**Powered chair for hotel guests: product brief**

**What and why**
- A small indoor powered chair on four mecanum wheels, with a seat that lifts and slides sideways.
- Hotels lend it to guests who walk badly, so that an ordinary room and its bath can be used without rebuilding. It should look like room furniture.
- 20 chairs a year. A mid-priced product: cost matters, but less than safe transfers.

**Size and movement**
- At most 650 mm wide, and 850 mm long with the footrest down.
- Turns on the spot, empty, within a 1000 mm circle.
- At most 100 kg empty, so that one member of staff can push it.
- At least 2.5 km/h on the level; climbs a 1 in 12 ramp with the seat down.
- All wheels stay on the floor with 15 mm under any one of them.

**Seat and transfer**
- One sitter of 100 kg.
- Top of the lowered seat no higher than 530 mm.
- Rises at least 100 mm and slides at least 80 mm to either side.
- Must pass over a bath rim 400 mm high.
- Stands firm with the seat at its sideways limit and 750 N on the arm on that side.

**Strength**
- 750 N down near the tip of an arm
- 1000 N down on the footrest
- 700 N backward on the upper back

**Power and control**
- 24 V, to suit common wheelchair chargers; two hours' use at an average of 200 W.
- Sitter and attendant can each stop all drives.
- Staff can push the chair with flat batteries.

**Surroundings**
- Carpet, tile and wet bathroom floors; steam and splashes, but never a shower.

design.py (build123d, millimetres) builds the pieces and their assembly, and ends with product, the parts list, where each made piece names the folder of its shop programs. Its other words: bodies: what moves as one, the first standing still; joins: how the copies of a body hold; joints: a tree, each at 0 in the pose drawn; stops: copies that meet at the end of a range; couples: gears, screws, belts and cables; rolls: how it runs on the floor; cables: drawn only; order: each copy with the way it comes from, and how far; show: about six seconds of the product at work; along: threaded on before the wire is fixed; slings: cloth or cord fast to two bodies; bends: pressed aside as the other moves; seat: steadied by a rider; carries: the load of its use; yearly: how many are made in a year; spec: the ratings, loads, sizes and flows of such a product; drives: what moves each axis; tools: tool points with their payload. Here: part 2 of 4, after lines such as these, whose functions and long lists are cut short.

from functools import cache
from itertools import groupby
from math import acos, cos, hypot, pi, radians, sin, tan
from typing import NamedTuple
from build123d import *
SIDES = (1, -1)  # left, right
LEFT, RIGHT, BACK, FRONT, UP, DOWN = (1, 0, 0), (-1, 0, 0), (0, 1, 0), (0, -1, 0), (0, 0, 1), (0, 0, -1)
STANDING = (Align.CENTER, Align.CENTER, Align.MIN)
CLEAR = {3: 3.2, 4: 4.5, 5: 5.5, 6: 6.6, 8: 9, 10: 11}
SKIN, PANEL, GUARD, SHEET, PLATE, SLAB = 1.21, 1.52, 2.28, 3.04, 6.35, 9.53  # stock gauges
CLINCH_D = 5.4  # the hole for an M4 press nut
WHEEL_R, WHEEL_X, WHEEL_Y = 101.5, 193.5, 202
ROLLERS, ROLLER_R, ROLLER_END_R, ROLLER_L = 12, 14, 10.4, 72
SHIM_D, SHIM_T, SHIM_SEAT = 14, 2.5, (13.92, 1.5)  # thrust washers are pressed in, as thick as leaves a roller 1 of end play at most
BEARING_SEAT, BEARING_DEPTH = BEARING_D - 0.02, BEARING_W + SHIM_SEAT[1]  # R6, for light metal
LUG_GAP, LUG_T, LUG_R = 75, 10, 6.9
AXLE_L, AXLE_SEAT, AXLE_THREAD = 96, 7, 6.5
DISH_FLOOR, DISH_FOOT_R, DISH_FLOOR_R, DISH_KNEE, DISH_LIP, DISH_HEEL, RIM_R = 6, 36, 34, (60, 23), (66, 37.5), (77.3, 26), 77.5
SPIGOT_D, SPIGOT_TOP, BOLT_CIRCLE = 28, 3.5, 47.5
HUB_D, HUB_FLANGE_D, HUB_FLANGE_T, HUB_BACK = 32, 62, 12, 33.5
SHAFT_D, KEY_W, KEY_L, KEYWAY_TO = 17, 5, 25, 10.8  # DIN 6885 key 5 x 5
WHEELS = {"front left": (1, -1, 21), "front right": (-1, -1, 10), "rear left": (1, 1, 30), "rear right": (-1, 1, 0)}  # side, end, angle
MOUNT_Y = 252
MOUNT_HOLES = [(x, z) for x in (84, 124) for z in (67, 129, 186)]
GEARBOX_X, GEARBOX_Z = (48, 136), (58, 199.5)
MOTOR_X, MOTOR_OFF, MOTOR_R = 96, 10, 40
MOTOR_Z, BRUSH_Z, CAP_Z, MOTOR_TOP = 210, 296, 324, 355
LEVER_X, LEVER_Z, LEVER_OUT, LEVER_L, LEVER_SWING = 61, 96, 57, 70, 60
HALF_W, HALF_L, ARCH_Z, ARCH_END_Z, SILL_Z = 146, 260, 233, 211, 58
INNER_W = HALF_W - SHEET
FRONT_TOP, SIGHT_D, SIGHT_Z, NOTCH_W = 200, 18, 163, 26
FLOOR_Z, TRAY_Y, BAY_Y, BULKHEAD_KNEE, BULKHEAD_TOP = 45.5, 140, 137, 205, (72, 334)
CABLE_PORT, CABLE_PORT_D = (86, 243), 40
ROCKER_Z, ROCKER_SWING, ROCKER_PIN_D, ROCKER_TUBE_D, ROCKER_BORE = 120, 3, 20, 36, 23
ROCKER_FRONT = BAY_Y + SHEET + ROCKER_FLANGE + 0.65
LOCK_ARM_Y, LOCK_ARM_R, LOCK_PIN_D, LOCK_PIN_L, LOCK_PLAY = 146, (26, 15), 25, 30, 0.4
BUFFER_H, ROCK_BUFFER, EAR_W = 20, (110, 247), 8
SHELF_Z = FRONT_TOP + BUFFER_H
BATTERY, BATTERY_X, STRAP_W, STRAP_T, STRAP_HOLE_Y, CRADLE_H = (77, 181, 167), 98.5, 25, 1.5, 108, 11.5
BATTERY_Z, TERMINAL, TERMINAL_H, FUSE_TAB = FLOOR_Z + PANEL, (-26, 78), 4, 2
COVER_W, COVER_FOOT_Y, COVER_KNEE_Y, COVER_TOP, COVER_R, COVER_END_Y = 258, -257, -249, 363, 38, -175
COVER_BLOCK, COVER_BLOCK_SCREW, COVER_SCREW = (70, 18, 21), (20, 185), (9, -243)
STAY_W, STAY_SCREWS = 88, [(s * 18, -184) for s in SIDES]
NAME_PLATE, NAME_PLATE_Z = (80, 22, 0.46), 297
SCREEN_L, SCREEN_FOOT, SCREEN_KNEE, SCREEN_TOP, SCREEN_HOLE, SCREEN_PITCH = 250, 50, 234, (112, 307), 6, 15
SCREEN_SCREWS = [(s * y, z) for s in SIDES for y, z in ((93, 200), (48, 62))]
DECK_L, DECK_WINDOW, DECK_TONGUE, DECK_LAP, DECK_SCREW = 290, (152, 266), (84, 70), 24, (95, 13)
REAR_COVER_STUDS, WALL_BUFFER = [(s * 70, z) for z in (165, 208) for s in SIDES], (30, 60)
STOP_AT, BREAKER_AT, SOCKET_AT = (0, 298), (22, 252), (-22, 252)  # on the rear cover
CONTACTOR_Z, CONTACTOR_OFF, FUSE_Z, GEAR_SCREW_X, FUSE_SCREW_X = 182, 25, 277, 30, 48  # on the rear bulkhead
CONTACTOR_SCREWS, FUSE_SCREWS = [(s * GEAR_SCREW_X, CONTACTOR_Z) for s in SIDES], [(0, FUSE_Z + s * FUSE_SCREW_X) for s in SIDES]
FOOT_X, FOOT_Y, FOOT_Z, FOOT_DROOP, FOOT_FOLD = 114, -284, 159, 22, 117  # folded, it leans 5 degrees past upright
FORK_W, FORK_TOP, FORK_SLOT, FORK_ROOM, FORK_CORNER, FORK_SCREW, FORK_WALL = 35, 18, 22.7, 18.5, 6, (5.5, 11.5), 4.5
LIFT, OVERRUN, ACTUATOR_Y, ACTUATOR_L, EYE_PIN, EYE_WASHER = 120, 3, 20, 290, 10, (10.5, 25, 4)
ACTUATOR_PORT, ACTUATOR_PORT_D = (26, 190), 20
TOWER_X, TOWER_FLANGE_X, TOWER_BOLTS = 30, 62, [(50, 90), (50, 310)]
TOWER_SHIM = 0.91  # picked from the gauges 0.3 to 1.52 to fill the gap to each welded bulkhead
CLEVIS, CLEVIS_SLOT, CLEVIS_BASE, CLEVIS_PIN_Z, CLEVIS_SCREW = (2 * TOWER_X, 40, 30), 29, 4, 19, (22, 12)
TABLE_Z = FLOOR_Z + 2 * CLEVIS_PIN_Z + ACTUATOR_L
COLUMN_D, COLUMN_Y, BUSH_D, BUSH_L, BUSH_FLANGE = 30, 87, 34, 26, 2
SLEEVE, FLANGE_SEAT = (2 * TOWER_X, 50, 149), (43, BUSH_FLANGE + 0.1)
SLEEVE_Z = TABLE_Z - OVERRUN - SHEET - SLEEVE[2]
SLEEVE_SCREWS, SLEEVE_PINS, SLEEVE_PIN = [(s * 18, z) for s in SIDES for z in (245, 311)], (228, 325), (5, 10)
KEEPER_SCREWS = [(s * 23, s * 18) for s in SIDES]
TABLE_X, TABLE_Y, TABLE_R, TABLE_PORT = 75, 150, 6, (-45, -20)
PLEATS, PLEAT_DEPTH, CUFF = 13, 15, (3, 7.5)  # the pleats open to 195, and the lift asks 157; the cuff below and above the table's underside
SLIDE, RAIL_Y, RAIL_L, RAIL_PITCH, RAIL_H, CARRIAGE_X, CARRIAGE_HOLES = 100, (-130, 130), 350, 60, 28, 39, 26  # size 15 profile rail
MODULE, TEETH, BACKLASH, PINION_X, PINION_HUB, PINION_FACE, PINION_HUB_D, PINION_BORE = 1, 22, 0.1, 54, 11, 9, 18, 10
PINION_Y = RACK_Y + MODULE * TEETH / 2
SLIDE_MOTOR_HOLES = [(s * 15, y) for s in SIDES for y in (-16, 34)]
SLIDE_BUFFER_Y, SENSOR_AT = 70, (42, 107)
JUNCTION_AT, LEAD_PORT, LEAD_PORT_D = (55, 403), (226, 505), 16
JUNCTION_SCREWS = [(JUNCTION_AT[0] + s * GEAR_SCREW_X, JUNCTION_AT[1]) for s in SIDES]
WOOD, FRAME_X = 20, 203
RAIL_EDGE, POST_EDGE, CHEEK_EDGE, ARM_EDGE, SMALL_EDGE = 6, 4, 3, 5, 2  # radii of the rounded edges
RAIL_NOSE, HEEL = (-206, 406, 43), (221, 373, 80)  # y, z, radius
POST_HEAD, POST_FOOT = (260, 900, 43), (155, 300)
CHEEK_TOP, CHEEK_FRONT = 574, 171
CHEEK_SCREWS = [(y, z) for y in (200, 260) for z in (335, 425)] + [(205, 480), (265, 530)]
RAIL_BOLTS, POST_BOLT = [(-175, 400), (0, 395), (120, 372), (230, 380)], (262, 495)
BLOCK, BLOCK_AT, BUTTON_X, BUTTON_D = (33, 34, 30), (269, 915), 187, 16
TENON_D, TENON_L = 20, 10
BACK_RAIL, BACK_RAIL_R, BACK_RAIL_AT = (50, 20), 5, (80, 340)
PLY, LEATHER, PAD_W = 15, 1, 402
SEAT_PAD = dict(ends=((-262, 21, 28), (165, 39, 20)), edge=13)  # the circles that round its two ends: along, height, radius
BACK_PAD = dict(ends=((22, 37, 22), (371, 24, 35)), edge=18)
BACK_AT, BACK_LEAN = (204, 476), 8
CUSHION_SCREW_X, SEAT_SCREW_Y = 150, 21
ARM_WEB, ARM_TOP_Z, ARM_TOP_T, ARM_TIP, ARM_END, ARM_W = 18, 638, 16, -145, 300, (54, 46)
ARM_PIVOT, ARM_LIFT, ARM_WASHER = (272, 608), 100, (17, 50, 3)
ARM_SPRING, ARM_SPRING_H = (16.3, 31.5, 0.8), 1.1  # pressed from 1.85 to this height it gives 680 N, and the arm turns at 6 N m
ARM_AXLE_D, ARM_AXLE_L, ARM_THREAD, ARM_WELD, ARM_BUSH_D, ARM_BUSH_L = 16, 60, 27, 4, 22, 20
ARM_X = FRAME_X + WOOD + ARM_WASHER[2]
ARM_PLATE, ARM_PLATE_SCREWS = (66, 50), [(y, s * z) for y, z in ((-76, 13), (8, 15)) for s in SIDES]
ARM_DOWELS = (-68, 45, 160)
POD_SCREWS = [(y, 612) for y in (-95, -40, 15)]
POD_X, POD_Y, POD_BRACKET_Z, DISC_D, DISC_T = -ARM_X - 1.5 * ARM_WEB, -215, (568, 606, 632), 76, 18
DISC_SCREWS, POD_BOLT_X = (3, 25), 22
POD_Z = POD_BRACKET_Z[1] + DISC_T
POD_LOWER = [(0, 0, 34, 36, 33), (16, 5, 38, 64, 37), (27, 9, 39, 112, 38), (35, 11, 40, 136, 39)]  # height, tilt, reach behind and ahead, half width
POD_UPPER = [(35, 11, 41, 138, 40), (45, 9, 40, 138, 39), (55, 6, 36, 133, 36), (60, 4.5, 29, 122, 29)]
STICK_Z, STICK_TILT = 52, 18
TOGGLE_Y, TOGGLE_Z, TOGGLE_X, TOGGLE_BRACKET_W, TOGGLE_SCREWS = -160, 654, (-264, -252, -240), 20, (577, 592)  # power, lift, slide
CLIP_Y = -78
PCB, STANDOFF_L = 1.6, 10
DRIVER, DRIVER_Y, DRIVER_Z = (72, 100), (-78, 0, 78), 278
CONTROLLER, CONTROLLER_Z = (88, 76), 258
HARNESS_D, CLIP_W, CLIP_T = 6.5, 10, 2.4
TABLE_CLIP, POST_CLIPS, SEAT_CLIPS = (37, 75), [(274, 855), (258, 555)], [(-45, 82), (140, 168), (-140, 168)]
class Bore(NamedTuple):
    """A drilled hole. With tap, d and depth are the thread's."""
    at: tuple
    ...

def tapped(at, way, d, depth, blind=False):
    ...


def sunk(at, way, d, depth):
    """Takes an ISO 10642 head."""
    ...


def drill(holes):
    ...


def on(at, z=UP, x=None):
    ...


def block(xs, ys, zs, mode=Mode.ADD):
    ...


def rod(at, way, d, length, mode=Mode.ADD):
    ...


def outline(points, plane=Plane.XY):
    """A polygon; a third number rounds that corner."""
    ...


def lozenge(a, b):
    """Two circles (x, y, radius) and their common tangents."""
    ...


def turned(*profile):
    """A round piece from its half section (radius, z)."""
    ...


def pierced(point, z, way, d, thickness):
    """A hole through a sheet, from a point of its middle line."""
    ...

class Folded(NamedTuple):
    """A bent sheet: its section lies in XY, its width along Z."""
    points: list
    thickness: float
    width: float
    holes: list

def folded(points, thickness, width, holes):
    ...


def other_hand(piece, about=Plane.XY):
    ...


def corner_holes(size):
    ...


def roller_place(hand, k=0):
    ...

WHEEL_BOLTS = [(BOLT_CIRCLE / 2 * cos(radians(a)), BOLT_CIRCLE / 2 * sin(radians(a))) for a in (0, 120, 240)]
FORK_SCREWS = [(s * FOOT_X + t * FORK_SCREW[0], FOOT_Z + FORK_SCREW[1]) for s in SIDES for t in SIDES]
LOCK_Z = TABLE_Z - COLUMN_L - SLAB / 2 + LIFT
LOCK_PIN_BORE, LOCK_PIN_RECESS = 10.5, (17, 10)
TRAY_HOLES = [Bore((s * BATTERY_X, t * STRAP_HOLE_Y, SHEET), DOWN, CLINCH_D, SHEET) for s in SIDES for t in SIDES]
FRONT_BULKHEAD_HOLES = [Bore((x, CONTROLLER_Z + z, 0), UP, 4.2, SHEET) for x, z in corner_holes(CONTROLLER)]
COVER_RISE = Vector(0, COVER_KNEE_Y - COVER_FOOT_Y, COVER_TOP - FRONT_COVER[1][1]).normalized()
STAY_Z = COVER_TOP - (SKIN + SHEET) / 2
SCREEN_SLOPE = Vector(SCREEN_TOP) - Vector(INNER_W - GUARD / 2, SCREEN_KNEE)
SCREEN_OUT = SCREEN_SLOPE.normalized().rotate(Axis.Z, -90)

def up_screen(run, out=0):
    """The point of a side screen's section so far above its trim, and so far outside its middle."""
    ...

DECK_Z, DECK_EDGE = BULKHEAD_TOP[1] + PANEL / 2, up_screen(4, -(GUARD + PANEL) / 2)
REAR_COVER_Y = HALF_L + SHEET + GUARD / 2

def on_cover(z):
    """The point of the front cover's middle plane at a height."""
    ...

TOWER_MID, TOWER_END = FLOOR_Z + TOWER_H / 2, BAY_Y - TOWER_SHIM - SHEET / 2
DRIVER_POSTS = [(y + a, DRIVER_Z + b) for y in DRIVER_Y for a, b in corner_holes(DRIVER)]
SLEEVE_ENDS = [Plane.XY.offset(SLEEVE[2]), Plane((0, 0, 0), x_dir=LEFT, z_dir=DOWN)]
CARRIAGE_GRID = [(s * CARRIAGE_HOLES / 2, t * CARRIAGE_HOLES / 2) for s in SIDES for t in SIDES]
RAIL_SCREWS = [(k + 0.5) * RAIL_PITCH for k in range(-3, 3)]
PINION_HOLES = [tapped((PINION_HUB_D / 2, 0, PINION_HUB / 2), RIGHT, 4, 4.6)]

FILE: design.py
def make_slide_pinion():
    pitch_r = MODULE * TEETH / 2
    base_r, root_r, tip_r = pitch_r * cos(radians(20)), pitch_r - 1.25 * MODULE, pitch_r + MODULE
    involute = lambda r: tan(acos(min(base_r / r, 1))) - acos(min(base_r / r, 1))
    angle = lambda r: (pi * MODULE / 2 - BACKLASH) / (2 * pitch_r) + involute(pitch_r) - involute(r)
    flank = lambda r, s: (r * cos(angle(r)), s * r * sin(angle(r)))
    with BuildSketch() as tooth:
        with BuildLine():
            for s in SIDES:
                Line(flank(root_r - 0.3, s), flank(base_r, s))
                ThreePointArc(*(flank(r, s) for r in (base_r, pitch_r, tip_r)))
            for r in (root_r - 0.3, tip_r):
                Line(flank(r, 1), flank(r, -1))
        make_face()
    with BuildPart() as part:
        Cylinder(PINION_HUB_D / 2, PINION_HUB, align=STANDING)
        with BuildSketch(Plane.XY.offset(PINION_HUB)):
            Circle(root_r)
            with PolarLocations(0, TEETH):
                add(tooth.sketch)
        extrude(amount=PINION_FACE, dir=UP)
        Hole(PINION_BORE / 2)
        drill(PINION_HOLES)
    return part.part


# ---------------------------------------------------------------- wooden frame: the inner face of a left piece is z = 0

BACK_PLACE = Pos(0, *BACK_AT) * Rot(X=90 - BACK_LEAN)
PILOT, INSERT_PILOT = 2.8, {4: 7, 6: 10}


def routed(face, thickness, edge, pockets=(), holes=(), both=True):
    """A board cut to an outline, with rounded edges; pockets are given by their floors and open toward z = 0."""
    with BuildPart() as part:
        extrude(face, thickness, dir=UP)
        if edge:
            rims = part.edges().group_by(Axis.Z)
            fillet(rims[0] + rims[-1] if both else rims[-1], edge)
        for floor in pockets:
            extrude(floor, thickness, dir=DOWN, mode=Mode.SUBTRACT)
        drill(holes)
    return part.part


def side_rail_outline():
    with BuildSketch() as sketch:
        add(lozenge(RAIL_NOSE, HEEL))
        add(outline([(HEEL[0], HEEL[1]), (HEEL[0] + HEEL[2], HEEL[1]), (HEEL[0] + HEEL[2], rail_top(HEEL[0] + HEEL[2]), 8), (POST_FOOT[0], rail_top(POST_FOOT[0]))]))
    return sketch.face()


def rail_top(y):
    edge = lozenge(RAIL_NOSE, HEEL).edges().filter_by(GeomType.LINE).sort_by(Axis.Y)[-1]
    return (edge @ 0).Y + (y - (edge @ 0).X) * (edge % 0).Y / (edge % 0).X


def tangent(point, circle, side):
    """Where a line from the point touches the circle."""
    out = Vector(point[0] - circle[0], point[1] - circle[1])
    return Vector(circle[:2]) + out.normalized().rotate(Axis.Z, side * acos(circle[2] / out.length) * 180 / pi) * circle[2]


def round_ended(a, b, circle):
    """A board from the square end a-b to a round one."""
    with BuildSketch() as sketch:
        with BuildLine():
            edges = Polyline(tangent(a, circle, -1), a, b, tangent(b, circle, 1))
            TangentArc(edges @ 1, edges @ 0, tangent=edges % 1)
        make_face()
    return sketch.face()


def post_outline():
    return round_ended(*((y, rail_top(y)) for y in POST_FOOT), POST_HEAD)


def post_mortises():
    with BuildSketch(Plane.XY.offset(TENON_L)) as sketch:
        with Locations(*[tuple((BACK_PLACE * Pos(0, u, -BACK_RAIL[1] / 2)).position)[1:] for u in BACK_RAIL_AT]):
            RectangleRounded(BACK_RAIL[0] + 0.1, BACK_RAIL[1] + 0.1, BACK_RAIL_R, rotation=90 - BACK_LEAN)
        with Locations(BLOCK_AT):
            Circle(TENON_D / 2 + 0.05)
    return sketch.sketch.faces()


def cheek_outline():
    return round_ended((HEEL[0] + HEEL[2], CHEEK_TOP), (CHEEK_FRONT, CHEEK_TOP), HEEL)


def wood_screw_hole(y, z, depth=WOOD):
    return Bore((y, z, 0), UP, CLEAR[4], depth, sink=8)


SIDE_RAIL_HOLES = [Bore((y, z, 0), UP, INSERT_PILOT[6], 15, blind=True) for y, z in RAIL_BOLTS] + [wood_screw_hole(*p) for p in CHEEK_SCREWS[:4]]
JUNCTION_HOLES = [Bore((y, z, 0), UP, 2.5, 13, blind=True) for y, z in JUNCTION_SCREWS]  # in the right rail
LEAD_HOLES = [Bore((*LEAD_PORT, 0), UP, LEAD_PORT_D, WOOD)]  # in the right post and cheek
POST_HOLES = ([Bore((*POST_BOLT, 0), UP, INSERT_PILOT[6], 15, blind=True), Bore((*ARM_PIVOT, 0), UP, ARM_BUSH_D - 0.08, WOOD)] + [wood_screw_hole(*p) for p in CHEEK_SCREWS[4:]]
              + [Bore((y, z, 0), UP, 2.5, 13, blind=True) for y, z in POST_CLIPS])
CHEEK_HOLES = [Bore((y, z, 0), UP, PILOT, 16, blind=True) for y, z in CHEEK_SCREWS]


def make_side_rail_left():
    return routed(side_rail_outline(), WOOD, RAIL_EDGE, holes=SIDE_RAIL_HOLES)


def make_side_rail_right():
    return other_hand(routed(side_rail_outline(), WOOD, RAIL_EDGE, holes=SIDE_RAIL_HOLES + JUNCTION_HOLES))


def make_post_left():
    return routed(post_outline(), WOOD, POST_EDGE, post_mortises(), POST_HOLES)


def make_post_right():
    return other_hand(routed(post_outline(), WOOD, POST_EDGE, post_mortises(), POST_HOLES + LEAD_HOLES))


def make_cheek_left():
    return routed(cheek_outline(), WOOD, CHEEK_EDGE, holes=CHEEK_HOLES, both=False)


def make_cheek_right():
    return other_hand(routed(cheek_outline(), WOOD, CHEEK_EDGE, holes=CHEEK_HOLES + LEAD_HOLES, both=False))


BACK_RAIL_L = 2 * (FRAME_X + TENON_L)
BACK_RAIL_HOLES = [Bore((s * CUSHION_SCREW_X, 0, BACK_RAIL[1] / 2), DOWN, 7, BACK_RAIL[1]) for s in SIDES]


def make_back_rail():
    with BuildPart() as part:
        with BuildSketch(Plane.YZ):
            RectangleRounded(*BACK_RAIL, BACK_RAIL_R)
        extrude(amount=BACK_RAIL_L / 2, both=True)
        drill(BACK_RAIL_HOLES)
    return part.part


BUTTON_BLOCK_HOLES = [Bore((FRAME_X - BUTTON_X, 0, BLOCK[2] / 2), DOWN, BUTTON_D, BLOCK[2])]
BLOCK_CORNER = 8


def make_button_block():
    with BuildPart() as part:
        Box(*BLOCK, align=(Align.MIN, Align.CENTER, Align.CENTER))
        fillet(part.edges().filter_by(Axis.Z).group_by(Axis.X)[-1], BLOCK_CORNER)
        rod((0, 0, 0), RIGHT, TENON_D, TENON_L - 0.5)
        drill(BUTTON_BLOCK_HOLES)
    return part.part


# ---------------------------------------------------------------- arms

def arm_web_outline():
    """Its lower edge lies on the cheek when the arm is down, and its end when the arm is up."""
    end = lambda z: ARM_PIVOT[0] + (ARM_PIVOT[1] - CHEEK_TOP + (z - ARM_PIVOT[1]) * cos(radians(ARM_LIFT))) / sin(radians(ARM_LIFT))
    return outline([(-132, ARM_TOP_Z), (-132, 591, 32), (0, 586), (CHEEK_FRONT - 5, CHEEK_TOP), (end(CHEEK_TOP), CHEEK_TOP, 38), (end(ARM_TOP_Z), ARM_TOP_Z)])


def arm_plate_outline(play=0):
    with BuildSketch() as sketch:
        with Locations((-ARM_PLATE[0] / 2, 0)):
            SlotCenterToCenter(ARM_PLATE[0], ARM_PLATE[1] + play)
    return sketch.face()


def arm_web_pockets():
    return [Pos(*ARM_PIVOT, PLATE) * arm_plate_outline(0.2)]


ARM_SCREWS = [(ARM_PIVOT[0] + y, ARM_PIVOT[1] + z) for y, z in ARM_PLATE_SCREWS]
ARM_WEB_HOLES = ([Bore((y, z, 0), UP, INSERT_PILOT[4], PLATE + 8.5, blind=True) for y, z in ARM_SCREWS]
                 + [Bore((y, ARM_TOP_Z, ARM_WEB / 2), FRONT, 8, 20, blind=True) for y in ARM_DOWELS])
POD_PILOTS = [Bore((y, z, ARM_WEB), DOWN, PILOT, 13, blind=True) for y, z in POD_SCREWS]
SPARE_WEB_HOLES = [Bore((*POD_SCREWS[0], ARM_WEB), DOWN, 10, 12, blind=True), Bore((286, 603, ARM_WEB), DOWN, 4, 2, blind=True)]  # in the left web's outer face
ARM_TOP_HOLES = [Bore((ARM_WEB / 2, y, 0), UP, 8, 11, blind=True) for y in ARM_DOWELS]
ARM_PLATE_HOLES = [Bore((0, 0, PLATE), DOWN, ARM_AXLE_D, PLATE, sink=ARM_AXLE_D + 2 * ARM_WELD)] + [sunk((y, z, 0), UP, 4, PLATE) for y, z in ARM_PLATE_SCREWS]


def make_arm_web_left():
    return routed(arm_web_outline(), ARM_WEB, SMALL_EDGE, arm_web_pockets(), ARM_WEB_HOLES + SPARE_WEB_HOLES)


def make_arm_web_right():
    return other_hand(routed(arm_web_outline(), ARM_WEB, SMALL_EDGE, arm_web_pockets(), ARM_WEB_HOLES + POD_PILOTS))


def arm_top_outline():
    return outline([(0, ARM_TIP, 8), (ARM_W[0], ARM_TIP, 44), (ARM_W[1], ARM_END, 24), (0, ARM_END, 6)])


def make_arm_top_left():
    return routed(arm_top_outline(), ARM_TOP_T, ARM_EDGE, holes=ARM_TOP_HOLES, both=False)


def make_arm_top_right():
    return other_hand(make_arm_top_left(), Plane.YZ)


def make_arm_plate():
    with BuildPart() as part:
        extrude(arm_plate_outline(), PLATE)
        drill(ARM_PLATE_HOLES)
    return part.part


ARM_AXLE_TIP = [(ARM_AXLE_D / 2 - 1.5, ARM_AXLE_L), (ARM_AXLE_D / 2, ARM_AXLE_L - 1.5)]


def make_arm_axle():
    """It goes right through the arm plate; the weld fills the countersink round its end and is dressed flush."""
    return turned((0, 0), (0, ARM_AXLE_L), *ARM_AXLE_TIP, (ARM_AXLE_D / 2, 0))


def make_arm_spring():
    """As fitted, with its rim drawn 0.3 into the washer that it presses on."""
    bore, outside, t = ARM_SPRING
    return turned((outside / 2, -0.3), (outside / 2, t - 0.3), (bore / 2, ARM_SPRING_H), (bore / 2, ARM_SPRING_H - t))


def joystick_bracket_outline():
    low, step, high = POD_BRACKET_Z
    return outline([(-232, step), (-232, low, 28), (38, low, 20), (38, high, 6), (-132, high, 6), (-140, step, 8)])


JOYSTICK_BRACKET_HOLES = ([wood_screw_hole(y, z, ARM_WEB) for y, z in POD_SCREWS] + [Bore((TOGGLE_Y, z, 0), UP, 2.5, 13, blind=True) for z in TOGGLE_SCREWS]
                          + [Bore((POD_Y + y, POD_BRACKET_Z[1], ARM_WEB / 2), FRONT, PILOT, 18, blind=True) for y in DISC_SCREWS]
                          + [Bore((CLIP_Y, POD_BRACKET_Z[0], ARM_WEB / 2), BACK, 2.5, 13, blind=True)])
JOYSTICK_DISC_HOLES = [Bore((0, y, DISC_T), DOWN, CLEAR[4], DISC_T, sink=8) for y in DISC_SCREWS] + [Bore((s * POD_BOLT_X, 0, DISC_T), DOWN, CLEAR[5], DISC_T) for s in SIDES]


def make_joystick_bracket():
    return routed(joystick_bracket_outline(), ARM_WEB, SMALL_EDGE, holes=JOYSTICK_BRACKET_HOLES)


def joystick_disc_outline():
    return Face(Wire.make_circle(DISC_D / 2))


def make_joystick_disc():
    return routed(joystick_disc_outline(), DISC_T, SMALL_EDGE, holes=JOYSTICK_DISC_HOLES)


TOGGLE_LEG_X = POD_X - ARM_WEB / 2 - SHEET / 2
TOGGLE_BRACKET = [(TOGGLE_LEG_X, 570), (TOGGLE_LEG_X, 607, 2.5 * SHEET), (-297, TOGGLE_Z - SHEET / 2, 2.5 * SHEET), (-233, TOGGLE_Z - SHEET / 2)]
TOGGLE_HOLES = [Bore((x, TOGGLE_Z, 0), FRONT, 6.2, SHEET) for x in TOGGLE_X]


def toggle_bracket():
    return Folded(TOGGLE_BRACKET, SHEET, TOGGLE_BRACKET_W, [pierced((TOGGLE_LEG_X, z), 0, LEFT, 4, SHEET) for z in TOGGLE_SCREWS] + TOGGLE_HOLES)


def make_toggle_bracket():
    return folded(*toggle_bracket())


# ---------------------------------------------------------------- cushions: the board's back is z = 0

def cushion_profile(ends, grow=0):
    """The side view, from the board's back up."""
    a, b = ((u, h, r + grow) for u, h, r in ends)
    crown = lozenge(a, b).edges().filter_by(GeomType.LINE).sort_by(Axis.Y)[-1]
    near, far = (Vector(v) for v in crown.vertices().sort_by(Axis.X))
    with BuildSketch() as sketch:
        with BuildLine():
            Polyline((a[0] - a[2], a[1]), (a[0] - a[2], 0), (b[0] + b[2], 0), (b[0] + b[2], b[1]))
            TangentArc((b[0] + b[2], b[1]), far, tangent=(0, 1))
            Line(far, near)
            TangentArc((a[0] - a[2], a[1]), near, tangent=(0, 1))
        make_face()
    return Plane.YZ * sketch.face()


def cushion_body(ends, edge, grow=0):
    with BuildPart() as part:
        extrude(cushion_profile(ends, grow), PAD_W / 2 + grow, both=True)
        fillet([e for e in part.edges() if abs(e.center().X) > PAD_W / 4 and e.center().Z > 1], edge + grow)
    return part.part


def cushion_plan(ends, edge):
    return outline([(s * PAD_W / 2, u, edge) for s, u in zip((-1, 1, 1, -1), 2 * [ends[0][0] - ends[0][2]] + 2 * [ends[1][0] + ends[1][2]])])


def cushion_foam(pad):
    with BuildPart() as part:
        add(cushion_body(**pad))
        split(bisect_by=Plane.XY.offset(PLY))
    return part.part


def cushion_cover(pad):
    with BuildPart() as part:
        add(cushion_body(**pad, grow=LEATHER))
        add(cushion_body(**pad), mode=Mode.SUBTRACT)
    return part.part


SEAT_BOARD_HOLES = [Bore((s * CUSHION_SCREW_X, y + end * SEAT_SCREW_Y, 0), UP, INSERT_PILOT[6], PLY) for y, end in zip(RAIL_Y, (-1, 1)) for s in SIDES]
SEAT_CLIP_HOLES = [Bore((x, y, 0), UP, 2.5, 12, blind=True) for x, y in SEAT_CLIPS]
BACK_BOARD_HOLES = [Bore((s * CUSHION_SCREW_X, u, 0), UP, INSERT_PILOT[6], PLY) for u in BACK_RAIL_AT for s in SIDES]


def make_seat_board():
    return routed(cushion_plan(**SEAT_PAD), PLY, 0, holes=SEAT_BOARD_HOLES + SEAT_CLIP_HOLES)


def make_back_board():
    return routed(cushion_plan(**BACK_PAD), PLY, 0, holes=BACK_BOARD_HOLES)


def make_seat_foam():
    return cushion_foam(SEAT_PAD)


def make_back_foam():
    return cushion_foam(BACK_PAD)


def make_seat_cover():
    return cushion_cover(SEAT_PAD)


def make_back_cover():
    return cushion_cover(BACK_PAD)


def make_seat_piping():
    """The welt along each side of the seat; its flat is sewn to the cover."""
    seam = [e for e in cushion_profile(SEAT_PAD["ends"], -SEAT_PAD["edge"] - 1.5).edges() if e.center().Z > 1]
    start = min((Vector(v) for e in seam for v in e.vertices()), key=lambda p: (round(p.Z, 3), p.Y))
    with BuildPart() as part:
        with BuildSketch(Plane(start, x_dir=LEFT, z_dir=UP)):
            RectangleRounded(1, 3, 0.4)
        sweep(path=Wire(seam))
    return part.part


# ---------------------------------------------------------------- boards

def bare_board(size):
    with BuildPart() as part:
        Box(*size, PCB, align=STANDING)
        drill([Bore((x, y, 0), UP, CLEAR[3], PCB) for x, y in corner_holes(size)])
    return part.part


def make_driver_board():
    return bare_board(DRIVER)


def make_controller_board():
    return bare_board(CONTROLLER)


# ---------------------------------------------------------------- standard parts

def hexagon(af, z, height, mode=Mode.ADD):
    with BuildSketch(Plane.XY.offset(z)) as sketch:
        RegularPolygon(af / 2, 6, major_radius=False)
    extrude(sketch.sketch, height, mode=mode)


def socket_screw(d, length, head, key):
    """head: its half section from the shank outward and up."""
    tip, top = min(0.12 * d, 0.6), head[-1][1]
    with BuildPart() as part:
        revolve(outline([(0, -length), (d / 2 - tip, -length), (d / 2, tip - length), *head, (0, top)], Plane.XZ), Axis.Z)
        hexagon(key, top, -0.55 * key, Mode.SUBTRACT)
    return part.part


@cache
def make_cap_screw(d, length):
    """ISO 4762"""
    r, key = {3: (2.75, 2.5), 4: (3.5, 3), 5: (4.25, 4), 6: (5, 5), 8: (6.5, 6), 10: (8, 8)}[d]
    return socket_screw(d, length, [(d / 2, 0), (r, 0), (r, 0.9 * d), (r - 0.09 * d, d)], key)


@cache
def make_button_screw(d, length):
    """ISO 7380"""
    r, key, k = *{3: (2.85, 2), 4: (3.8, 2.5), 5: (4.75, 3), 6: (5.25, 4), 10: (8.75, 6)}[d], 0.55 * d
    return socket_screw(d, length, [(d / 2, 0), (r, 0), (r, 0.15 * k), (0.8 * r, 0.62 * k, 0.6 * d), (0.46 * r, k)], key)


@cache
def make_sunk_screw(d, length):
    """ISO 10642"""
    return socket_screw(d, length, [(d / 2, -0.62 * d), (1.12 * d, 0)], {4: 2.5, 6: 4, 10: 6}[d])


@cache
def make_shoulder_screw(d, length):
    """ISO 7379; the origin is the shoulder's end."""
    thread, reach, r, k, key = {8: (6, 11, 6.5, 5.5, 4), 10: (8, 13, 8, 7, 5)}[d]
    return socket_screw(thread, reach, [(thread / 2, 0), (d / 2 - 0.015, 0), (d / 2 - 0.015, length), (r, length), (r, length + k - 1.2), (r - 1.2, length + k)], key)


def make_set_screw():
    """ISO 4026 M4x5"""
    return socket_screw(4, 5, [(2, 0)], 2)


def cross_screw(d, length, head):
    with BuildPart() as part:
        revolve(outline([(0, -length), (0.2, -length), (d / 2, d - length), *head, (0, head[-1][1])], Plane.XZ), Axis.Z)
        with Locations((0, 0, head[-1][1])), PolarLocations(0, 2, angular_range=180):
            Box(d, 0.9, 3, mode=Mode.SUBTRACT)
    return part.part


@cache
def make_wood_screw(length):
    return cross_screw(4, length, [(2, -2), (4, 0)])


@cache
def make_pan_screw(length):
    return cross_screw(3.5, length, [(1.75, 0), (3.3, 0), (3.3, 1.6), (2.2, 2.9)])


@cache
def make_lock_nut(d):
    """ISO 7040"""
    af, flats, height = {6: (10, 5.2, 7), 8: (13, 6.8, 9.2), 12: (18, 10.8, 14.4), 16: (24, 14.8, 19.6)}[d]
    with BuildPart() as part:
        hexagon(af, 0, flats)
        with Locations((0, 0, flats)):
            Cone(0.47 * af, 0.4 * af, height - flats, align=STANDING)
        Hole(d / 2)
    return part.part


@cache
def make_thin_nut(d, af, height):
    with BuildPart() as part:
        hexagon(af, 0, height)
        Hole(d / 2)
    return part.part


@cache
def make_ring(bore, outside, height):
    return turned((bore / 2, 0), (outside / 2, 0), (outside / 2, height), (bore / 2, height))


@cache
def make_flanged(bore, outside, length, flange, thickness):
    """A flanged bush or clinch nut; the flange stands on z = 0."""
    return turned((bore / 2, thickness - length), (outside / 2, thickness - length), (outside / 2, 0), (flange / 2, 0), (flange / 2, thickness), (bore / 2, thickness))


def make_press_nut():
    return make_flanged(4, CLINCH_D, 2.9, 7.9, 2)


def make_press_stud():
    return turned((0, 0), (3, 0), (3, 14.4), (2.4, 15), (0, 15))


def make_cable_gland():
    """EN 62444, M12 x 1.5"""
    with BuildPart() as part:
        revolve(outline([(0, -8), (6, -8), (6, 5.5), (8.35, 5.5), (8.35, 22, 4), (0, 22)], Plane.XZ), Axis.Z)
        hexagon(15, 0, 3.5)
        Hole(HARNESS_D / 2)
    return part.part


def make_grommet(d, lip):
    r = d / 2
    return turned((r - 3, -2), (r + lip, -2), (r + lip, 0), (r, 0), (r, SHEET), (r + lip, SHEET), (r + lip, SHEET + 2), (r - 3, SHEET + 2))


@cache
def make_wood_insert(d):
    """DIN 7965: it cuts its own thread in the wood, and is driven by the slot."""
    with BuildPart() as part:
        rod((0, 0, 0), DOWN, 2 * d, 2 * d)
        Hole(d / 2)
        Box(2 * d, 0.3 * d, d / 2 + 2, mode=Mode.SUBTRACT)
    return part.part


def make_dowel():
    return turned((0, 0), (3, 0), (3.97, 1), (3.97, 29), (3, 30), (0, 30))


@cache
def make_buffer(d, height, stud, length):
    return turned((0, -length), (stud / 2, -length), (stud / 2, 0), (d / 2, 0), (d / 2, height), (0, height))


def make_wall_buffer():
    """Meets a wall before the rear levers and the stop button do."""
    d, height = WALL_BUFFER
    return turned((0, 12), (3, 12), (3, 0), (d / 2, 0), (d / 2, height, 4), (0, height))


def make_wheel_key():
    with BuildPart() as part:
        with BuildSketch(Plane.YZ.offset(SHAFT_D / 2 - 3)):
            SlotOverall(KEY_L, KEY_W, 90)
        extrude(amount=KEY_W)
    return part.part


# ---------------------------------------------------------------- bought units

GEARBOX_FACE = WHEEL_Y - MOUNT_Y
GEARBOX_HOLES = [tapped((x, GEARBOX_FACE, z - WHEEL_R), BACK, 6, 14) for x, z in MOUNT_HOLES]
KEY_Z = (SPIGOT_TOP - HUB_BACK) / 2


def make_gearbox_left():
    """As at the front left; the x axis is the wheel's."""
    low, high = (z - WHEEL_R for z in GEARBOX_Z)
    with BuildPart() as part:
        block(GEARBOX_X, (GEARBOX_FACE, GEARBOX_FACE + 20), (low, high))
        fillet(part.edges().filter_by(Axis.Y), 4)
        extrude(Plane.YZ.offset(GEARBOX_X[0] + 6) * lozenge((0, 0, 42), (2, 62, 36)), 76, dir=LEFT)
        for x in (66, MOTOR_X, 122):  # ribs
            block((x - 2, x + 2), (0, 46), (0, high))
        with BuildSketch(Plane.XY.offset(high - 2)):
            with Locations((MOTOR_X, MOTOR_OFF)):
                RectangleRounded(2 * MOTOR_R, 2 * MOTOR_R, 6)
        extrude(amount=MOTOR_Z - GEARBOX_Z[1] + 2)
        rod((GEARBOX_X[0], 0, 0), LEFT, 44, 91)  # bearing bosses
        rod((70, 0, 0), LEFT, 22.06, 80, Mode.SUBTRACT)
        drill([*GEARBOX_HOLES, Bore((LEVER_X, GEARBOX_FACE, LEVER_Z - WHEEL_R), BACK, 10.06, 25)])
    return part.part


def make_gearbox_right():
    return other_hand(make_gearbox_left(), Plane.YZ)


def make_drive_motor():
    with BuildPart() as part:
        Cylinder(MOTOR_R - 1, BRUSH_Z - MOTOR_Z, align=STANDING)
        rod((0, 0, 52), UP, 2 * MOTOR_R, 5)
    return part.part


def make_brush_ring():
    with BuildPart() as part:
        Cylinder(MOTOR_R, CAP_Z - BRUSH_Z, align=STANDING)
        rod((0, -MOTOR_R - 3, 14), BACK, 20, 2 * MOTOR_R + 6)  # brush caps
    return part.part


def make_brake_cap():
    return turned((0, 0), (MOTOR_R - 3, 0), (MOTOR_R - 4, MOTOR_TOP - CAP_Z, 8), (0, MOTOR_TOP - CAP_Z))


def make_output_shaft():
    r, end = SHAFT_D / 2 - 0.015, SPIGOT_TOP - 1
    with BuildPart() as part:
        revolve(outline([(0, 70.1 - WHEEL_X), (11, 70.1 - WHEEL_X), (11, -HUB_BACK), (r, -HUB_BACK), (r, end - 0.8), (r - 0.8, end), (6, end), (6, end + 18), (5, end + 19), (0, end + 19)], Plane.XZ), Axis.Z)
        key = make_wheel_key()
        with Locations((0, 0, KEY_Z)):
            add(key, mode=Mode.SUBTRACT)
    return part.part


def make_freewheel_lever():
    """Its spindle is the z axis, out of the gearbox's face."""
    with BuildPart() as part:
        with BuildLine(Plane.XZ) as path:
            FilletPolyline((0, 30), (0, LEVER_OUT), (LEVER_L - 4, LEVER_OUT), radius=11)
        with BuildSketch(Plane.XY.offset(30)):
            Circle(3.5)
        sweep(path=path.line)
        rod((0, 0, -24.9), UP, 10, 61)
        rod((0, 0, 0.1), UP, 16, 8)
        hexagon(13, 24, 9)
    return part.part


def make_lever_grip():
    return turned((3.5, 0), (5, 0), (6.5, 24, 3), (0, 24), (0, 20), (3.5, 20))


def make_actuator_housing():
    """The rear eye is the origin; the motor stands at -y."""
    with BuildPart() as part:
        with BuildSketch(Plane.XY.offset(18)):
            with Locations((0, -23)):
                SlotCenterToCenter(46, 52, 90)
        extrude(amount=45)
        fillet(part.edges().filter_by(Plane.XY), 2.5)
        block((-14, 14), (-14, 14), (0, 19))
        rod((-14, 0, 0), LEFT, 28, 28)
        rod((0, 0, 62), UP, 38, ACTUATOR_L - 84)
        rod((0, 0, ACTUATOR_L - 36), UP, 41, 14)
        rod((0, 0, 59), UP, 25.1, ACTUATOR_L, Mode.SUBTRACT)
        rod((-14, 0, 0), LEFT, EYE_PIN + 0.05, 28, Mode.SUBTRACT)
    return part.part


def make_actuator_motor():
    return turned((0, 0), (21, 0), (21, 92, 3), (0, 92))


def make_actuator_rod():
    with BuildPart() as part:
        rod((0, 0, 63), UP, 25, ACTUATOR_L - 50.5)
        chamfer(part.edges().group_by(Axis.Z)[-1], 2)
        rod((-14, 0, ACTUATOR_L), LEFT, EYE_PIN + 0.05, 28, Mode.SUBTRACT)
    return part.part


def make_lift_bellows():
    """Shuts the room under the table off from fingers and splashes. Its flange is stuck to the deck, its cuff round the table's edge."""
    foot, top = DECK_Z + PANEL / 2, TABLE_Z - CUFF[0]

    def rim(z, fold, grow):
        x, y = TABLE_X + fold + grow, TABLE_Y - fold + grow
        return outline([(s * x, t * y, TABLE_R + grow) for s, t in ((1, 1), (-1, 1), (-1, -1), (1, -1))], Plane.XY.offset(z))

    creases = [(top - (top - foot - 1) * k / PLEATS, PLEAT_DEPTH * (k % 2)) for k in range(PLEATS + 1)]
    with BuildPart() as part:
        for mode, pleat, flange, cuff in ((Mode.ADD, 3, 6, 1), (Mode.SUBTRACT, 0, 0, 0)):
            loft([rim(*crease, pleat) for crease in creases], ruled=True, mode=mode)
            extrude(rim(foot, PLEAT_DEPTH, flange), 1, mode=mode)
            extrude(rim(top, 0, cuff), sum(CUFF), mode=mode)
        block((-TABLE_X - 2, TABLE_X + 2), (SLIDE_BUFFER_Y - 8, SLIDE_BUFFER_Y + 8), (top, top + sum(CUFF)), Mode.SUBTRACT)
    return part.part


def rail_section(play=0):
    half = [(7.5 + play, -play), (7.5 + play, 6.8), (5.5 + play, 8.7), (5.5 + play, 10.2), (7.5 + play, 12), (7.5 + play, 15 + play)]
    return outline(half + [(-y, z) for y, z in half[::-1]], Plane.YZ)


def make_profile_rail():
    with BuildPart() as part:
        extrude(rail_section(), RAIL_L / 2, both=True)
        with Locations(*[(x, 0, 15) for x in RAIL_SCREWS]):
            CounterBoreHole(2.25, 3.75, 5.3)
    return part.part


CARRIAGE_THREADS = [tapped((x, y, RAIL_H), DOWN, 4, 6) for x, y in CARRIAGE_GRID]


def make_rail_carriage():
    with BuildPart() as part:
        block((-19.7, 19.7), (-17, 17), (4.3, RAIL_H))
        block((-30.7, 30.7), (-16.5, 16.5), (4.3, RAIL_H - 1.2))
        extrude(rail_section(0.05), 31, both=True, mode=Mode.SUBTRACT)
        drill(CARRIAGE_THREADS)
    return part.part


SLIDE_MOTOR_THREADS = [tapped((x, y, 0), DOWN, 4, 6) for x, y in SLIDE_MOTOR_HOLES]


def make_slide_motor():
    with BuildPart() as part:
        block((-20, 20), (-22, 40), (-37, 0))
        fillet(part.edges().filter_by(Axis.Z), 3)
        rod((0, 40, -18.5), BACK, 36, 50)
        rod((0, 90, -18.5), BACK, 30, 8)  # encoder
        drill([*SLIDE_MOTOR_THREADS, Bore((0, 0, 0), DOWN, PINION_BORE + 0.04, 28)])
    return part.part


def make_slide_shaft():
    with BuildPart() as part:
        rod((0, 0, -27.9), UP, PINION_BORE - 0.02, 49.9)
        block((PINION_BORE / 2 - 1, PINION_BORE), (-4, 4), (3, 22), Mode.SUBTRACT)
    return part.part


BATTERY_THREADS = [tapped((TERMINAL[0], s * TERMINAL[1], BATTERY[2] + TERMINAL_H), DOWN, 5, 10) for s in SIDES]


def make_battery():
    with BuildPart() as part:
        Box(*BATTERY, align=STANDING)
        fillet(part.edges(), 3)
        for s in SIDES:
            rod((TERMINAL[0], s * TERMINAL[1], BATTERY[2]), UP, 11, TERMINAL_H)
        drill(BATTERY_THREADS)
    return part.part


def make_battery_fuse():
    """Its tab is screwed to the plus terminal; the lead leaves from the far end of the insulated holder."""
    with BuildPart() as part:
        block((8, 40), (-7, 7), (0, 9))
        fillet(part.edges().filter_by(Axis.X), 1)
        block((-6, 8), (-6, 6), (0, FUSE_TAB))
        Hole(CLEAR[5] / 2)
    return part.part


def flanged_box(size, studs, screw_x=GEAR_SCREW_X):
    """A housing on a foot with two screw holes, and its terminal studs."""
    with BuildPart() as part:
        Box(*size, align=STANDING)
        fillet(part.edges().filter_by(Axis.Z), 4)
        Box(2 * screw_x + 12, 20, 4, align=STANDING)
        for x, y in studs:
            rod((x, y, size[2]), UP, 6, 9)
        drill([Bore((s * screw_x, 0, 0), UP, CLEAR[4], 4) for s in SIDES])
    return part.part


def make_contactor():
    return flanged_box((46, 46, 44), [(13, -10), (-13, -10), (0, 14)])


def make_fuse_block():
    """Its studs are minus, switched plus and unswitched plus."""
    with BuildPart() as part:
        add(flanged_box((84, 56, 24), [(-35, y) for y in (-18, 0, 18)], FUSE_SCREW_X))
        with Locations((6, 0, 24)), GridLocations(15, 24, 4, 2):
            Box(5, 19, 8, align=STANDING)
    return part.part


def make_junction_box():
    return flanged_box((46, 26, 20), [])

def make_stop_button():
    return turned((0, -47), (10, -47), (10, -13), (11, -13), (11, 0), (14.75, 0), (14.75, 11), (11, 11), (11, 25), (20, 25), (20, 39, 8), (0, 39))


def make_breaker():
    with BuildPart() as part:
        block((-15, 15), (-8, 8), (-GUARD - 34, -GUARD))
        rod((0, 0, -GUARD), UP, 12, 11)
        rod((0, 0, 8), UP, 7, 8)
        rod((0, 0, 16), UP, 10, 4)
    return part.part


def make_charge_socket():
    with BuildPart() as part:
        revolve(Pos(Z=-GUARD) * outline([(0, -8), (5, -8), (5, -2.5), (9.5, -2.5), (9.5, 0), (8, 0), (8, 11.5), (0, 11.5)], Plane.XZ), Axis.Z)
        with Locations((0, 0, 11.5 - GUARD)), PolarLocations(3.3, 3):
            Hole(1.1, 8)
    return part.part


def make_centre_sensor():
    return turned((0, -50), (4, -50), (4, 0), (0, 0))


def make_post_button():
    return turned((0, -28), (7.95, -28), (7.95, 0), (10, 0), (10, 1), (8.5, 2.5), (6, 2.5), (6, 6, 1), (0, 6))


def make_toggle_switch():
    with BuildPart() as part:
        block((-3.95, 3.95), (-6.6, 6.6), (-SHEET - 14, -SHEET))
        rod((0, 0, -SHEET), UP, 6, 9)
        with Locations((0, 0, 9 - SHEET)):
            Cone(1.2, 1.5, 10.5, align=STANDING)
    return part.part


def make_power_cap():
    return turned((1.5, 9.5), (2.4, 9.5), (3, 19, 2), (0, 19), (0, 19.5 - SHEET), (1.5, 19.5 - SHEET))


def make_cable_clip(bore, reach):
    """The screw is the z axis; the cables run along y."""
    with BuildPart() as part:
        block((-5, reach), (-CLIP_W / 2, CLIP_W / 2), (0, CLIP_T))
        for d, mode in ((bore + CLIP_T, Mode.ADD), (bore, Mode.SUBTRACT)):
            rod((reach, -CLIP_W / 2, (bore + CLIP_T) / 2), BACK, d, CLIP_W, mode)
        Hole(2.2)
    return part.part


def pod_section(z, tilt, behind, ahead, half):
    """An egg: two half ellipses on a plane that rises toward the nose."""
    with BuildSketch() as sketch:
        with BuildLine():
            points = [(half * cos(a), (behind if sin(a) > 0 else ahead) * sin(a)) for a in (radians(k) for k in range(0, 360, 20))]
            Spline(*points, periodic=True)
        make_face()
    return Pos(Z=z) * Rot(X=-tilt) * sketch.face()


POD_THREADS = [tapped((s * POD_BOLT_X, 0, 0), UP, 5, 9) for s in SIDES]
CASE_SCREWS = [(s * 14, 16, 22) for s in SIDES]
POD_DECK = Pos(Z=POD_UPPER[-1][0]) * Rot(X=-POD_UPPER[-1][1])


def ball_section(r):
    with BuildSketch() as sketch:
        with BuildLine():
            arc = CenterArc((0, 0), r, -80, 160)
            Polyline(arc @ 0, (0, (arc @ 0).Y), (0, (arc @ 1).Y), arc @ 1)
        make_face()
    return Plane.XZ * sketch.face()


def make_joystick_base():
    with BuildPart() as part:
        loft([pod_section(*row) for row in POD_LOWER])
        drill(POD_THREADS)
        drill([Bore(at, way, d, at[2]) for way, d in ((DOWN, 8), (UP, 3.8)) for at in CASE_SCREWS])
    return part.part


def make_joystick_top():
    with BuildPart() as part:
        loft([pod_section(*row) for row in POD_UPPER])
        drill([Bore(at, UP, 2.7, 21) for at in CASE_SCREWS])
        with BuildSketch(Plane(POD_DECK * Pos(Z=-1))):  # speed keys, speed gauge, horn, power key, battery gauge
            with Locations((-11, -48), (11, -48)):
                SlotOverall(16, 9)
            with Locations((0, -61), (0, -103)):
                SlotOverall(25, 5)
            with Locations((0, -74), (0, -90)):
                SlotOverall(15, 10)
        extrude(amount=1.8)
        revolve(Pos(Z=STICK_Z) * ball_section(6.05), Axis.Z, mode=Mode.SUBTRACT)
        with Locations((0, 0, STICK_Z)):
            Cone(3.6, 9, 14, align=STANDING, mode=Mode.SUBTRACT)
    return part.part


def make_joystick_boot():
    return turned((14, 0), (21, 0), (21, 3), (16, 6), (22, 10, 1.5), (15, 14), (21, 18, 1.5), (15, 21), (14, 21))


def make_joystick_knob():
    with BuildPart() as part:
        revolve(outline([(0, 0), (3, 0), (3, 32), (19.5, 32), (19.5, 35, 2), (7, 42, 4), (9.5, 58, 20), (7, 69, 5), (0, 69)], Plane.XZ), Axis.Z)
        revolve(ball_section(6), Axis.Z)
    return part.part


# ---------------------------------------------------------------- where the copies stand

def side_on(x):
    """For pieces drawn as seen from the left."""
    return on((x, 0, 0), LEFT, BACK)


def face_on(y):
    """For pieces drawn as seen from the front."""
    return on((0, y, 0), FRONT, LEFT)


FLIP, HALF_TURNS = Rot(X=180), (Rot(), Rot(Z=180))
HANDS = [-side * end for side, end, _ in WHEELS.values()]
HUBS = [on((side * WHEEL_X, end * WHEEL_Y, WHEEL_R), (side, 0, 0), (0, side, 0)) * Rot(Z=angle) for side, end, angle in WHEELS.values()]
ROLLER_PLACES = [hub * roller_place(hand, k) for hub, hand in zip(HUBS, HANDS) for k in range(ROLLERS)]
ROLLER_ENDS = [place * end for place in ROLLER_PLACES for end in (Rot(), FLIP)]
GEARBOXES = [Pos(0, end * WHEEL_Y, WHEEL_R) * HALF_TURNS[end > 0] for _, end, _ in WHEELS.values()]
MOTORS = [Pos(side * MOTOR_X, end * (WHEEL_Y - MOTOR_OFF)) for side, end, _ in WHEELS.values()]
LEVERS = [on((side * LEVER_X, end * MOUNT_Y, LEVER_Z), (0, end, 0), (side, 0, -0.1)) for side, end, _ in WHEELS.values()]
FOOT = Pos(0, FOOT_Y, FOOT_Z) * Rot(X=FOOT_DROOP)
ACTUATOR = Pos(0, ACTUATOR_Y, FLOOR_Z + CLEVIS_PIN_Z)
GUIDE_ENDS = [Pos(0, s * COLUMN_Y, SLEEVE_Z) * end.location for s in SIDES for end in SLEEVE_ENDS]
PINION = Pos(PINION_X, PINION_Y, TABLE_Z) * Rot(Z=-90)
POD = Pos(POD_X, POD_Y, POD_Z)
PLUS_TERMINALS = [turn * Pos(BATTERY_X, 0, BATTERY_Z) * Pos(BATTERY_THREADS[0].at) for turn in HALF_TURNS]
DECK_FIXINGS = [turn * face_on(0) * on(up_screen(DECK_SCREW[1]) + (0, 0, s * DECK_SCREW[0]), SCREEN_OUT) for turn in HALF_TURNS for s in SIDES]
TOWER_OUT, BULKHEAD_OUT, ARM_OUT = TOWER_X + SHEET, BAY_Y + SHEET, ARM_X + ARM_WEB
REAR_OUT, BOARD_X, PIN_OUT = REAR_COVER_Y + GUARD / 2, TOWER_X + STANDOFF_L, TOWER_OUT + EYE_WASHER[2]
# One lower screw of each middle driver also holds a clip.
CLIP_POSTS = [(s, s * corner_holes(DRIVER)[1][0], DRIVER_Z + corner_holes(DRIVER)[1][1]) for s in SIDES]
BOARD_CLIPS = [on((s * (BOARD_X + PCB), y, z), (s, 0, 0), DOWN) for s, y, z in CLIP_POSTS]


def of_hand(places, hand):
    return [place for place, its in zip(places, HANDS) if its == hand]


def paired(x, spots, way=1):
    """Left and right, with z outward (way 1) or inward (way -1)."""
    return [on((s * x, y, z), (s * way, 0, 0)) for s in SIDES for y, z in spots]


def on_pivot(*xs):
    """Along the arms' axles, with z inward."""
    return [on((s * x, *ARM_PIVOT), (-s, 0, 0)) for s in SIDES for x in xs]


PLACES = {
    "Floor tray": [Pos(Z=FLOOR_Z - SHEET)],
    "Side plate": [side_on(INNER_W), side_on(-HALF_W)],
    "Front plate": [face_on(-MOUNT_Y)],
    "Rear plate": [side_on(0)],
    "Front bulkhead": [face_on(-BAY_Y)],
    "Rear bulkhead": [face_on(BULKHEAD_OUT)],
    "Grommet": [face_on(y) * Pos(s * CABLE_PORT[0], CABLE_PORT[1]) for y in (-BAY_Y, BULKHEAD_OUT) for s in SIDES],
    "Rocker plate": [face_on(MOUNT_Y + PLATE)],
    "Rocker tube": [on((0, ROCKER_FRONT, ROCKER_Z), BACK)],
    "Lock arm": [face_on(LOCK_ARM_Y + SLAB)],
    "Lock pin": [on((0, LOCK_ARM_Y, LOCK_Z), FRONT)],
    "Lock pin screw": [on((0, LOCK_ARM_Y - LOCK_PIN_L + LOCK_PIN_RECESS[1], LOCK_Z), FRONT)],
    "Rocker bush": [on((0, ROCKER_FRONT, ROCKER_Z), FRONT), on((0, MOUNT_Y + PLATE, ROCKER_Z), BACK)],
    "Rocker pin": [on((0, HALF_L + SHEET, ROCKER_Z), BACK)],
    "Rocker nut": [on((0, BAY_Y, ROCKER_Z), FRONT)],
    "Rocker buffer": [on((s * ROCK_BUFFER[0], ROCK_BUFFER[1], SHELF_Z), DOWN) for s in SIDES],
    "Buffer nut": [Pos(s * ROCK_BUFFER[0], ROCK_BUFFER[1], SHELF_Z + SHEET) for s in SIDES],
    "Gearbox left": of_hand(GEARBOXES, 1),
    "Gearbox right": of_hand(GEARBOXES, -1),
    "Drive motor": [place * Pos(Z=MOTOR_Z) for place in MOTORS],
    "Brush ring": [place * Pos(Z=BRUSH_Z) for place in MOTORS],
    "Brake cap": [place * Pos(Z=CAP_Z) for place in MOTORS],
    "Output shaft": HUBS,
    "Freewheel lever": LEVERS,
    "Lever grip": [place * on((LEVER_L - 24, 0, LEVER_OUT), LEFT) for place in LEVERS],
    "Front gearbox screw": [on((s * x, -MOUNT_Y - PLATE, z), FRONT) for s in SIDES for x, z in MOUNT_HOLES],
    "Rear gearbox screw": [on((s * x, MOUNT_Y + PLATE, z), BACK) for s in SIDES for x, z in MOUNT_HOLES],
    "Wheel key": [hub * Pos(Z=KEY_Z) for hub in HUBS],
    "Wheel hub": HUBS,
    "Outer plate RH": of_hand(HUBS, 1),
    "Outer plate LH": of_hand(HUBS, -1),
    "Inner plate RH": [hub * FLIP for hub in of_hand(HUBS, 1)],
    "Inner plate LH": [hub * FLIP for hub in of_hand(HUBS, -1)],
    "Wheel screw": [hub * Pos(x, y, DISH_FLOOR) for hub in HUBS for x, y in WHEEL_BOLTS],
    "Wheel washer": [hub * Pos(Z=SPIGOT_TOP) for hub in HUBS],
    "Wheel nut": [hub * Pos(Z=SPIGOT_TOP + 2.5) for hub in HUBS],
    "Roller core": ROLLER_PLACES,
    "Roller tread": ROLLER_PLACES,
    "Roller bearing": [place * Pos(Z=ROLLER_L / 2 - BEARING_DEPTH) for place in ROLLER_ENDS],
    "Roller shim": [place * Pos(Z=ROLLER_L / 2 - SHIM_SEAT[1]) for place in ROLLER_ENDS],
    "Roller axle": [place * Pos(Z=LUG_GAP / 2 + AXLE_SEAT) * FLIP for place in ROLLER_PLACES],
    "Axle screw": [place * Pos(Z=LUG_GAP / 2 + LUG_T) for place in ROLLER_PLACES],
    "Footrest fork": [FOOT * Pos(X=s * FOOT_X) for s in SIDES],
    "Fork screw": [on((x, -MOUNT_Y - PLATE - FORK_WALL, z), FRONT) for x, z in FORK_SCREWS],
    "Footrest": [FOOT * Pos(X=-0.3)],
    "Footrest wave washer": [FOOT * on((s * FOOT_X + FORK_SLOT / 2, 0, 0), RIGHT) for s in SIDES],
    "Footrest pin": [FOOT * place for place in paired(FOOT_X + FORK_W / 2, [(0, 0)], -1)],
    "Footrest nut": [FOOT * place for place in paired(FOOT_X + FORK_W / 2, [(0, 0)])],
    "Cover block": [Pos(0, -MOUNT_Y, FRONT_TOP)],
    "Cover block screw": [on((s * COVER_BLOCK_SCREW[0], -MOUNT_Y - PLATE, COVER_BLOCK_SCREW[1]), FRONT) for s in SIDES],
    "Cover stay": [side_on(0)],
    "Stay nut": [on((x, y, STAY_Z - SHEET / 2), DOWN) for x, y in STAY_SCREWS],
    "Stay screw": [Pos(x, y, COVER_TOP + SKIN / 2) for x, y in STAY_SCREWS],
    "Front cover": [side_on(0)],
    "Front cover nut": [Pos(s * COVER_SCREW[0], COVER_SCREW[1], FRONT_TOP + SKIN) for s in SIDES],
    "Front cover screw": [on((s * COVER_SCREW[0], COVER_SCREW[1], FRONT_TOP - COVER_BLOCK[2]), DOWN) for s in SIDES],
    "Cover trim left": [side_on(COVER_W / 2)],
    "Cover trim right": [side_on(-COVER_W / 2)],
    "Name plate": [on(on_cover(NAME_PLATE_Z), Vector(LEFT).cross(COVER_RISE), LEFT) * Pos(Z=SKIN / 2)],
    "Side screen": [turn * face_on(0) for turn in HALF_TURNS],
    "Screen trim": [turn * on((SCREEN_TOP[0], s * SCREEN_L / 2, SCREEN_TOP[1]), (0, s, 0), (-SCREEN_SLOPE.X, 0, -SCREEN_SLOPE.Y)) for turn in HALF_TURNS for s in SIDES],
    "Screen nut": paired(INNER_W - GUARD, SCREEN_SCREWS, -1),
    "Screen screw": paired(HALF_W, SCREEN_SCREWS),
    "Deck": [face_on(0)],
    "Deck nut": [place * Pos(Z=-GUARD / 2 - PANEL) * FLIP for place in DECK_FIXINGS],
    "Deck screw": [place * Pos(Z=GUARD / 2) for place in DECK_FIXINGS],
    "Lift bellows": [Pos()],
    "Rear cover": [side_on(0)],
    "Rear cover stud": [on((x, HALF_L, z), BACK) for x, z in REAR_COVER_STUDS],
    "Rear cover nut": [on((x, REAR_OUT, z), BACK) for x, z in REAR_COVER_STUDS[2:]],
    "Wall buffer": [on((x, REAR_OUT, z), BACK) for x, z in REAR_COVER_STUDS[:2]],
    "Stop button": [on((STOP_AT[0], REAR_OUT, STOP_AT[1]), BACK)],
    "Breaker": [on((BREAKER_AT[0], REAR_OUT, BREAKER_AT[1]), BACK, LEFT)],
    "Charge socket": [on((SOCKET_AT[0], REAR_OUT, SOCKET_AT[1]), BACK)],
    "Stop button nut": [on((STOP_AT[0], REAR_OUT - GUARD, STOP_AT[1]), FRONT)],
    "Breaker nut": [on((BREAKER_AT[0], REAR_OUT, BREAKER_AT[1]), BACK)],
    "Socket nut": [on((SOCKET_AT[0], REAR_OUT, SOCKET_AT[1]), BACK)],
    "Battery cradle": [Pos(s * BATTERY_X, 0, FLOOR_Z) * face_on(0) for s in SIDES],
    "Battery": [turn * Pos(BATTERY_X, 0, BATTERY_Z) for turn in HALF_TURNS],
    "Battery strap": [Pos(Z=BATTERY_Z) * side_on(s * BATTERY_X) for s in SIDES],
    "Battery fuse": PLUS_TERMINALS,
    "Terminal screw": [place * Pos(Z=FUSE_TAB) for place in PLUS_TERMINALS],
    "Strap screw": [Pos(*hole.at[:2], BATTERY_Z + STRAP_T) for hole in TRAY_HOLES],
    "Strap nut": [on((*hole.at[:2], FLOOR_Z - SHEET), DOWN) for hole in TRAY_HOLES],
    "Contactor": [on((0, BAY_Y + CONTACTOR_OFF, CONTACTOR_Z), BACK, LEFT)],
    "Contactor standoff": [on((x, BAY_Y, z), BACK) for x, z in CONTACTOR_SCREWS],
    "Fuse block": [on((0, BULKHEAD_OUT, FUSE_Z), BACK, UP)],
    "Switchgear screw": [on((x, y + 4, z), BACK) for y, spots in ((BAY_Y + CONTACTOR_OFF, CONTACTOR_SCREWS), (BULKHEAD_OUT, FUSE_SCREWS)) for x, z in spots],
    "Switchgear nut": [on((x, BAY_Y, z), FRONT) for x, z in FUSE_SCREWS],
    "Controller board": [face_on(-BAY_Y - STANDOFF_L) * Pos(Y=CONTROLLER_Z)],
    "Controller standoff": [face_on(-BAY_Y) * Pos(hole.at) for hole in FRONT_BULKHEAD_HOLES],
    "Controller screw": [face_on(-BAY_Y - STANDOFF_L - PCB) * Pos(hole.at) for hole in FRONT_BULKHEAD_HOLES],
    "Driver board": [turn * side_on(BOARD_X) * Pos(y, DRIVER_Z) for turn in HALF_TURNS for y in DRIVER_Y],
    "Driver standoff": paired(TOWER_X, DRIVER_POSTS),
    "Driver screw": [on((s * (BOARD_X + PCB + (CLIP_T + 0.5) * ((s, y, z) in CLIP_POSTS)), y, z), (s, 0, 0)) for s in SIDES for y, z in DRIVER_POSTS],
    "Tower wall": [turn * Pos(Z=TOWER_MID) for turn in HALF_TURNS],
    "Tower grommet": [on((-TOWER_X, -ACTUATOR_PORT[0], ACTUATOR_PORT[1]), RIGHT)],
    "Tower shim": [face_on(y) * Pos(X=s * TOWER_BOLTS[0][0]) for y in (BAY_Y, TOWER_SHIM - BAY_Y) for s in SIDES],
    "Tower nut": [on((s * x, t * (TOWER_END - SHEET / 2), z), (0, -t, 0)) for s in SIDES for t in SIDES for x, z in TOWER_BOLTS],
    "Tower screw": [on((s * x, t * BULKHEAD_OUT, z), (0, t, 0)) for s in SIDES for t in SIDES for x, z in TOWER_BOLTS],
    "Guide sleeve": [Pos(0, s * COLUMN_Y, SLEEVE_Z) for s in SIDES],
    "Sleeve screw": paired(TOWER_OUT, [(s * COLUMN_Y + y, z) for s in SIDES for y, z in SLEEVE_SCREWS]),
    "Sleeve pin": paired(TOWER_OUT - SLEEVE_PIN[1], [(s * COLUMN_Y, z) for s in SIDES for z in SLEEVE_PINS]),
    "Guide bush": [place * Pos(Z=-FLANGE_SEAT[1]) for place in GUIDE_ENDS],
    "Bush keeper": GUIDE_ENDS,
    "Keeper screw": [place * Pos(x, y, SHEET) for place in GUIDE_ENDS for x, y in KEEPER_SCREWS],
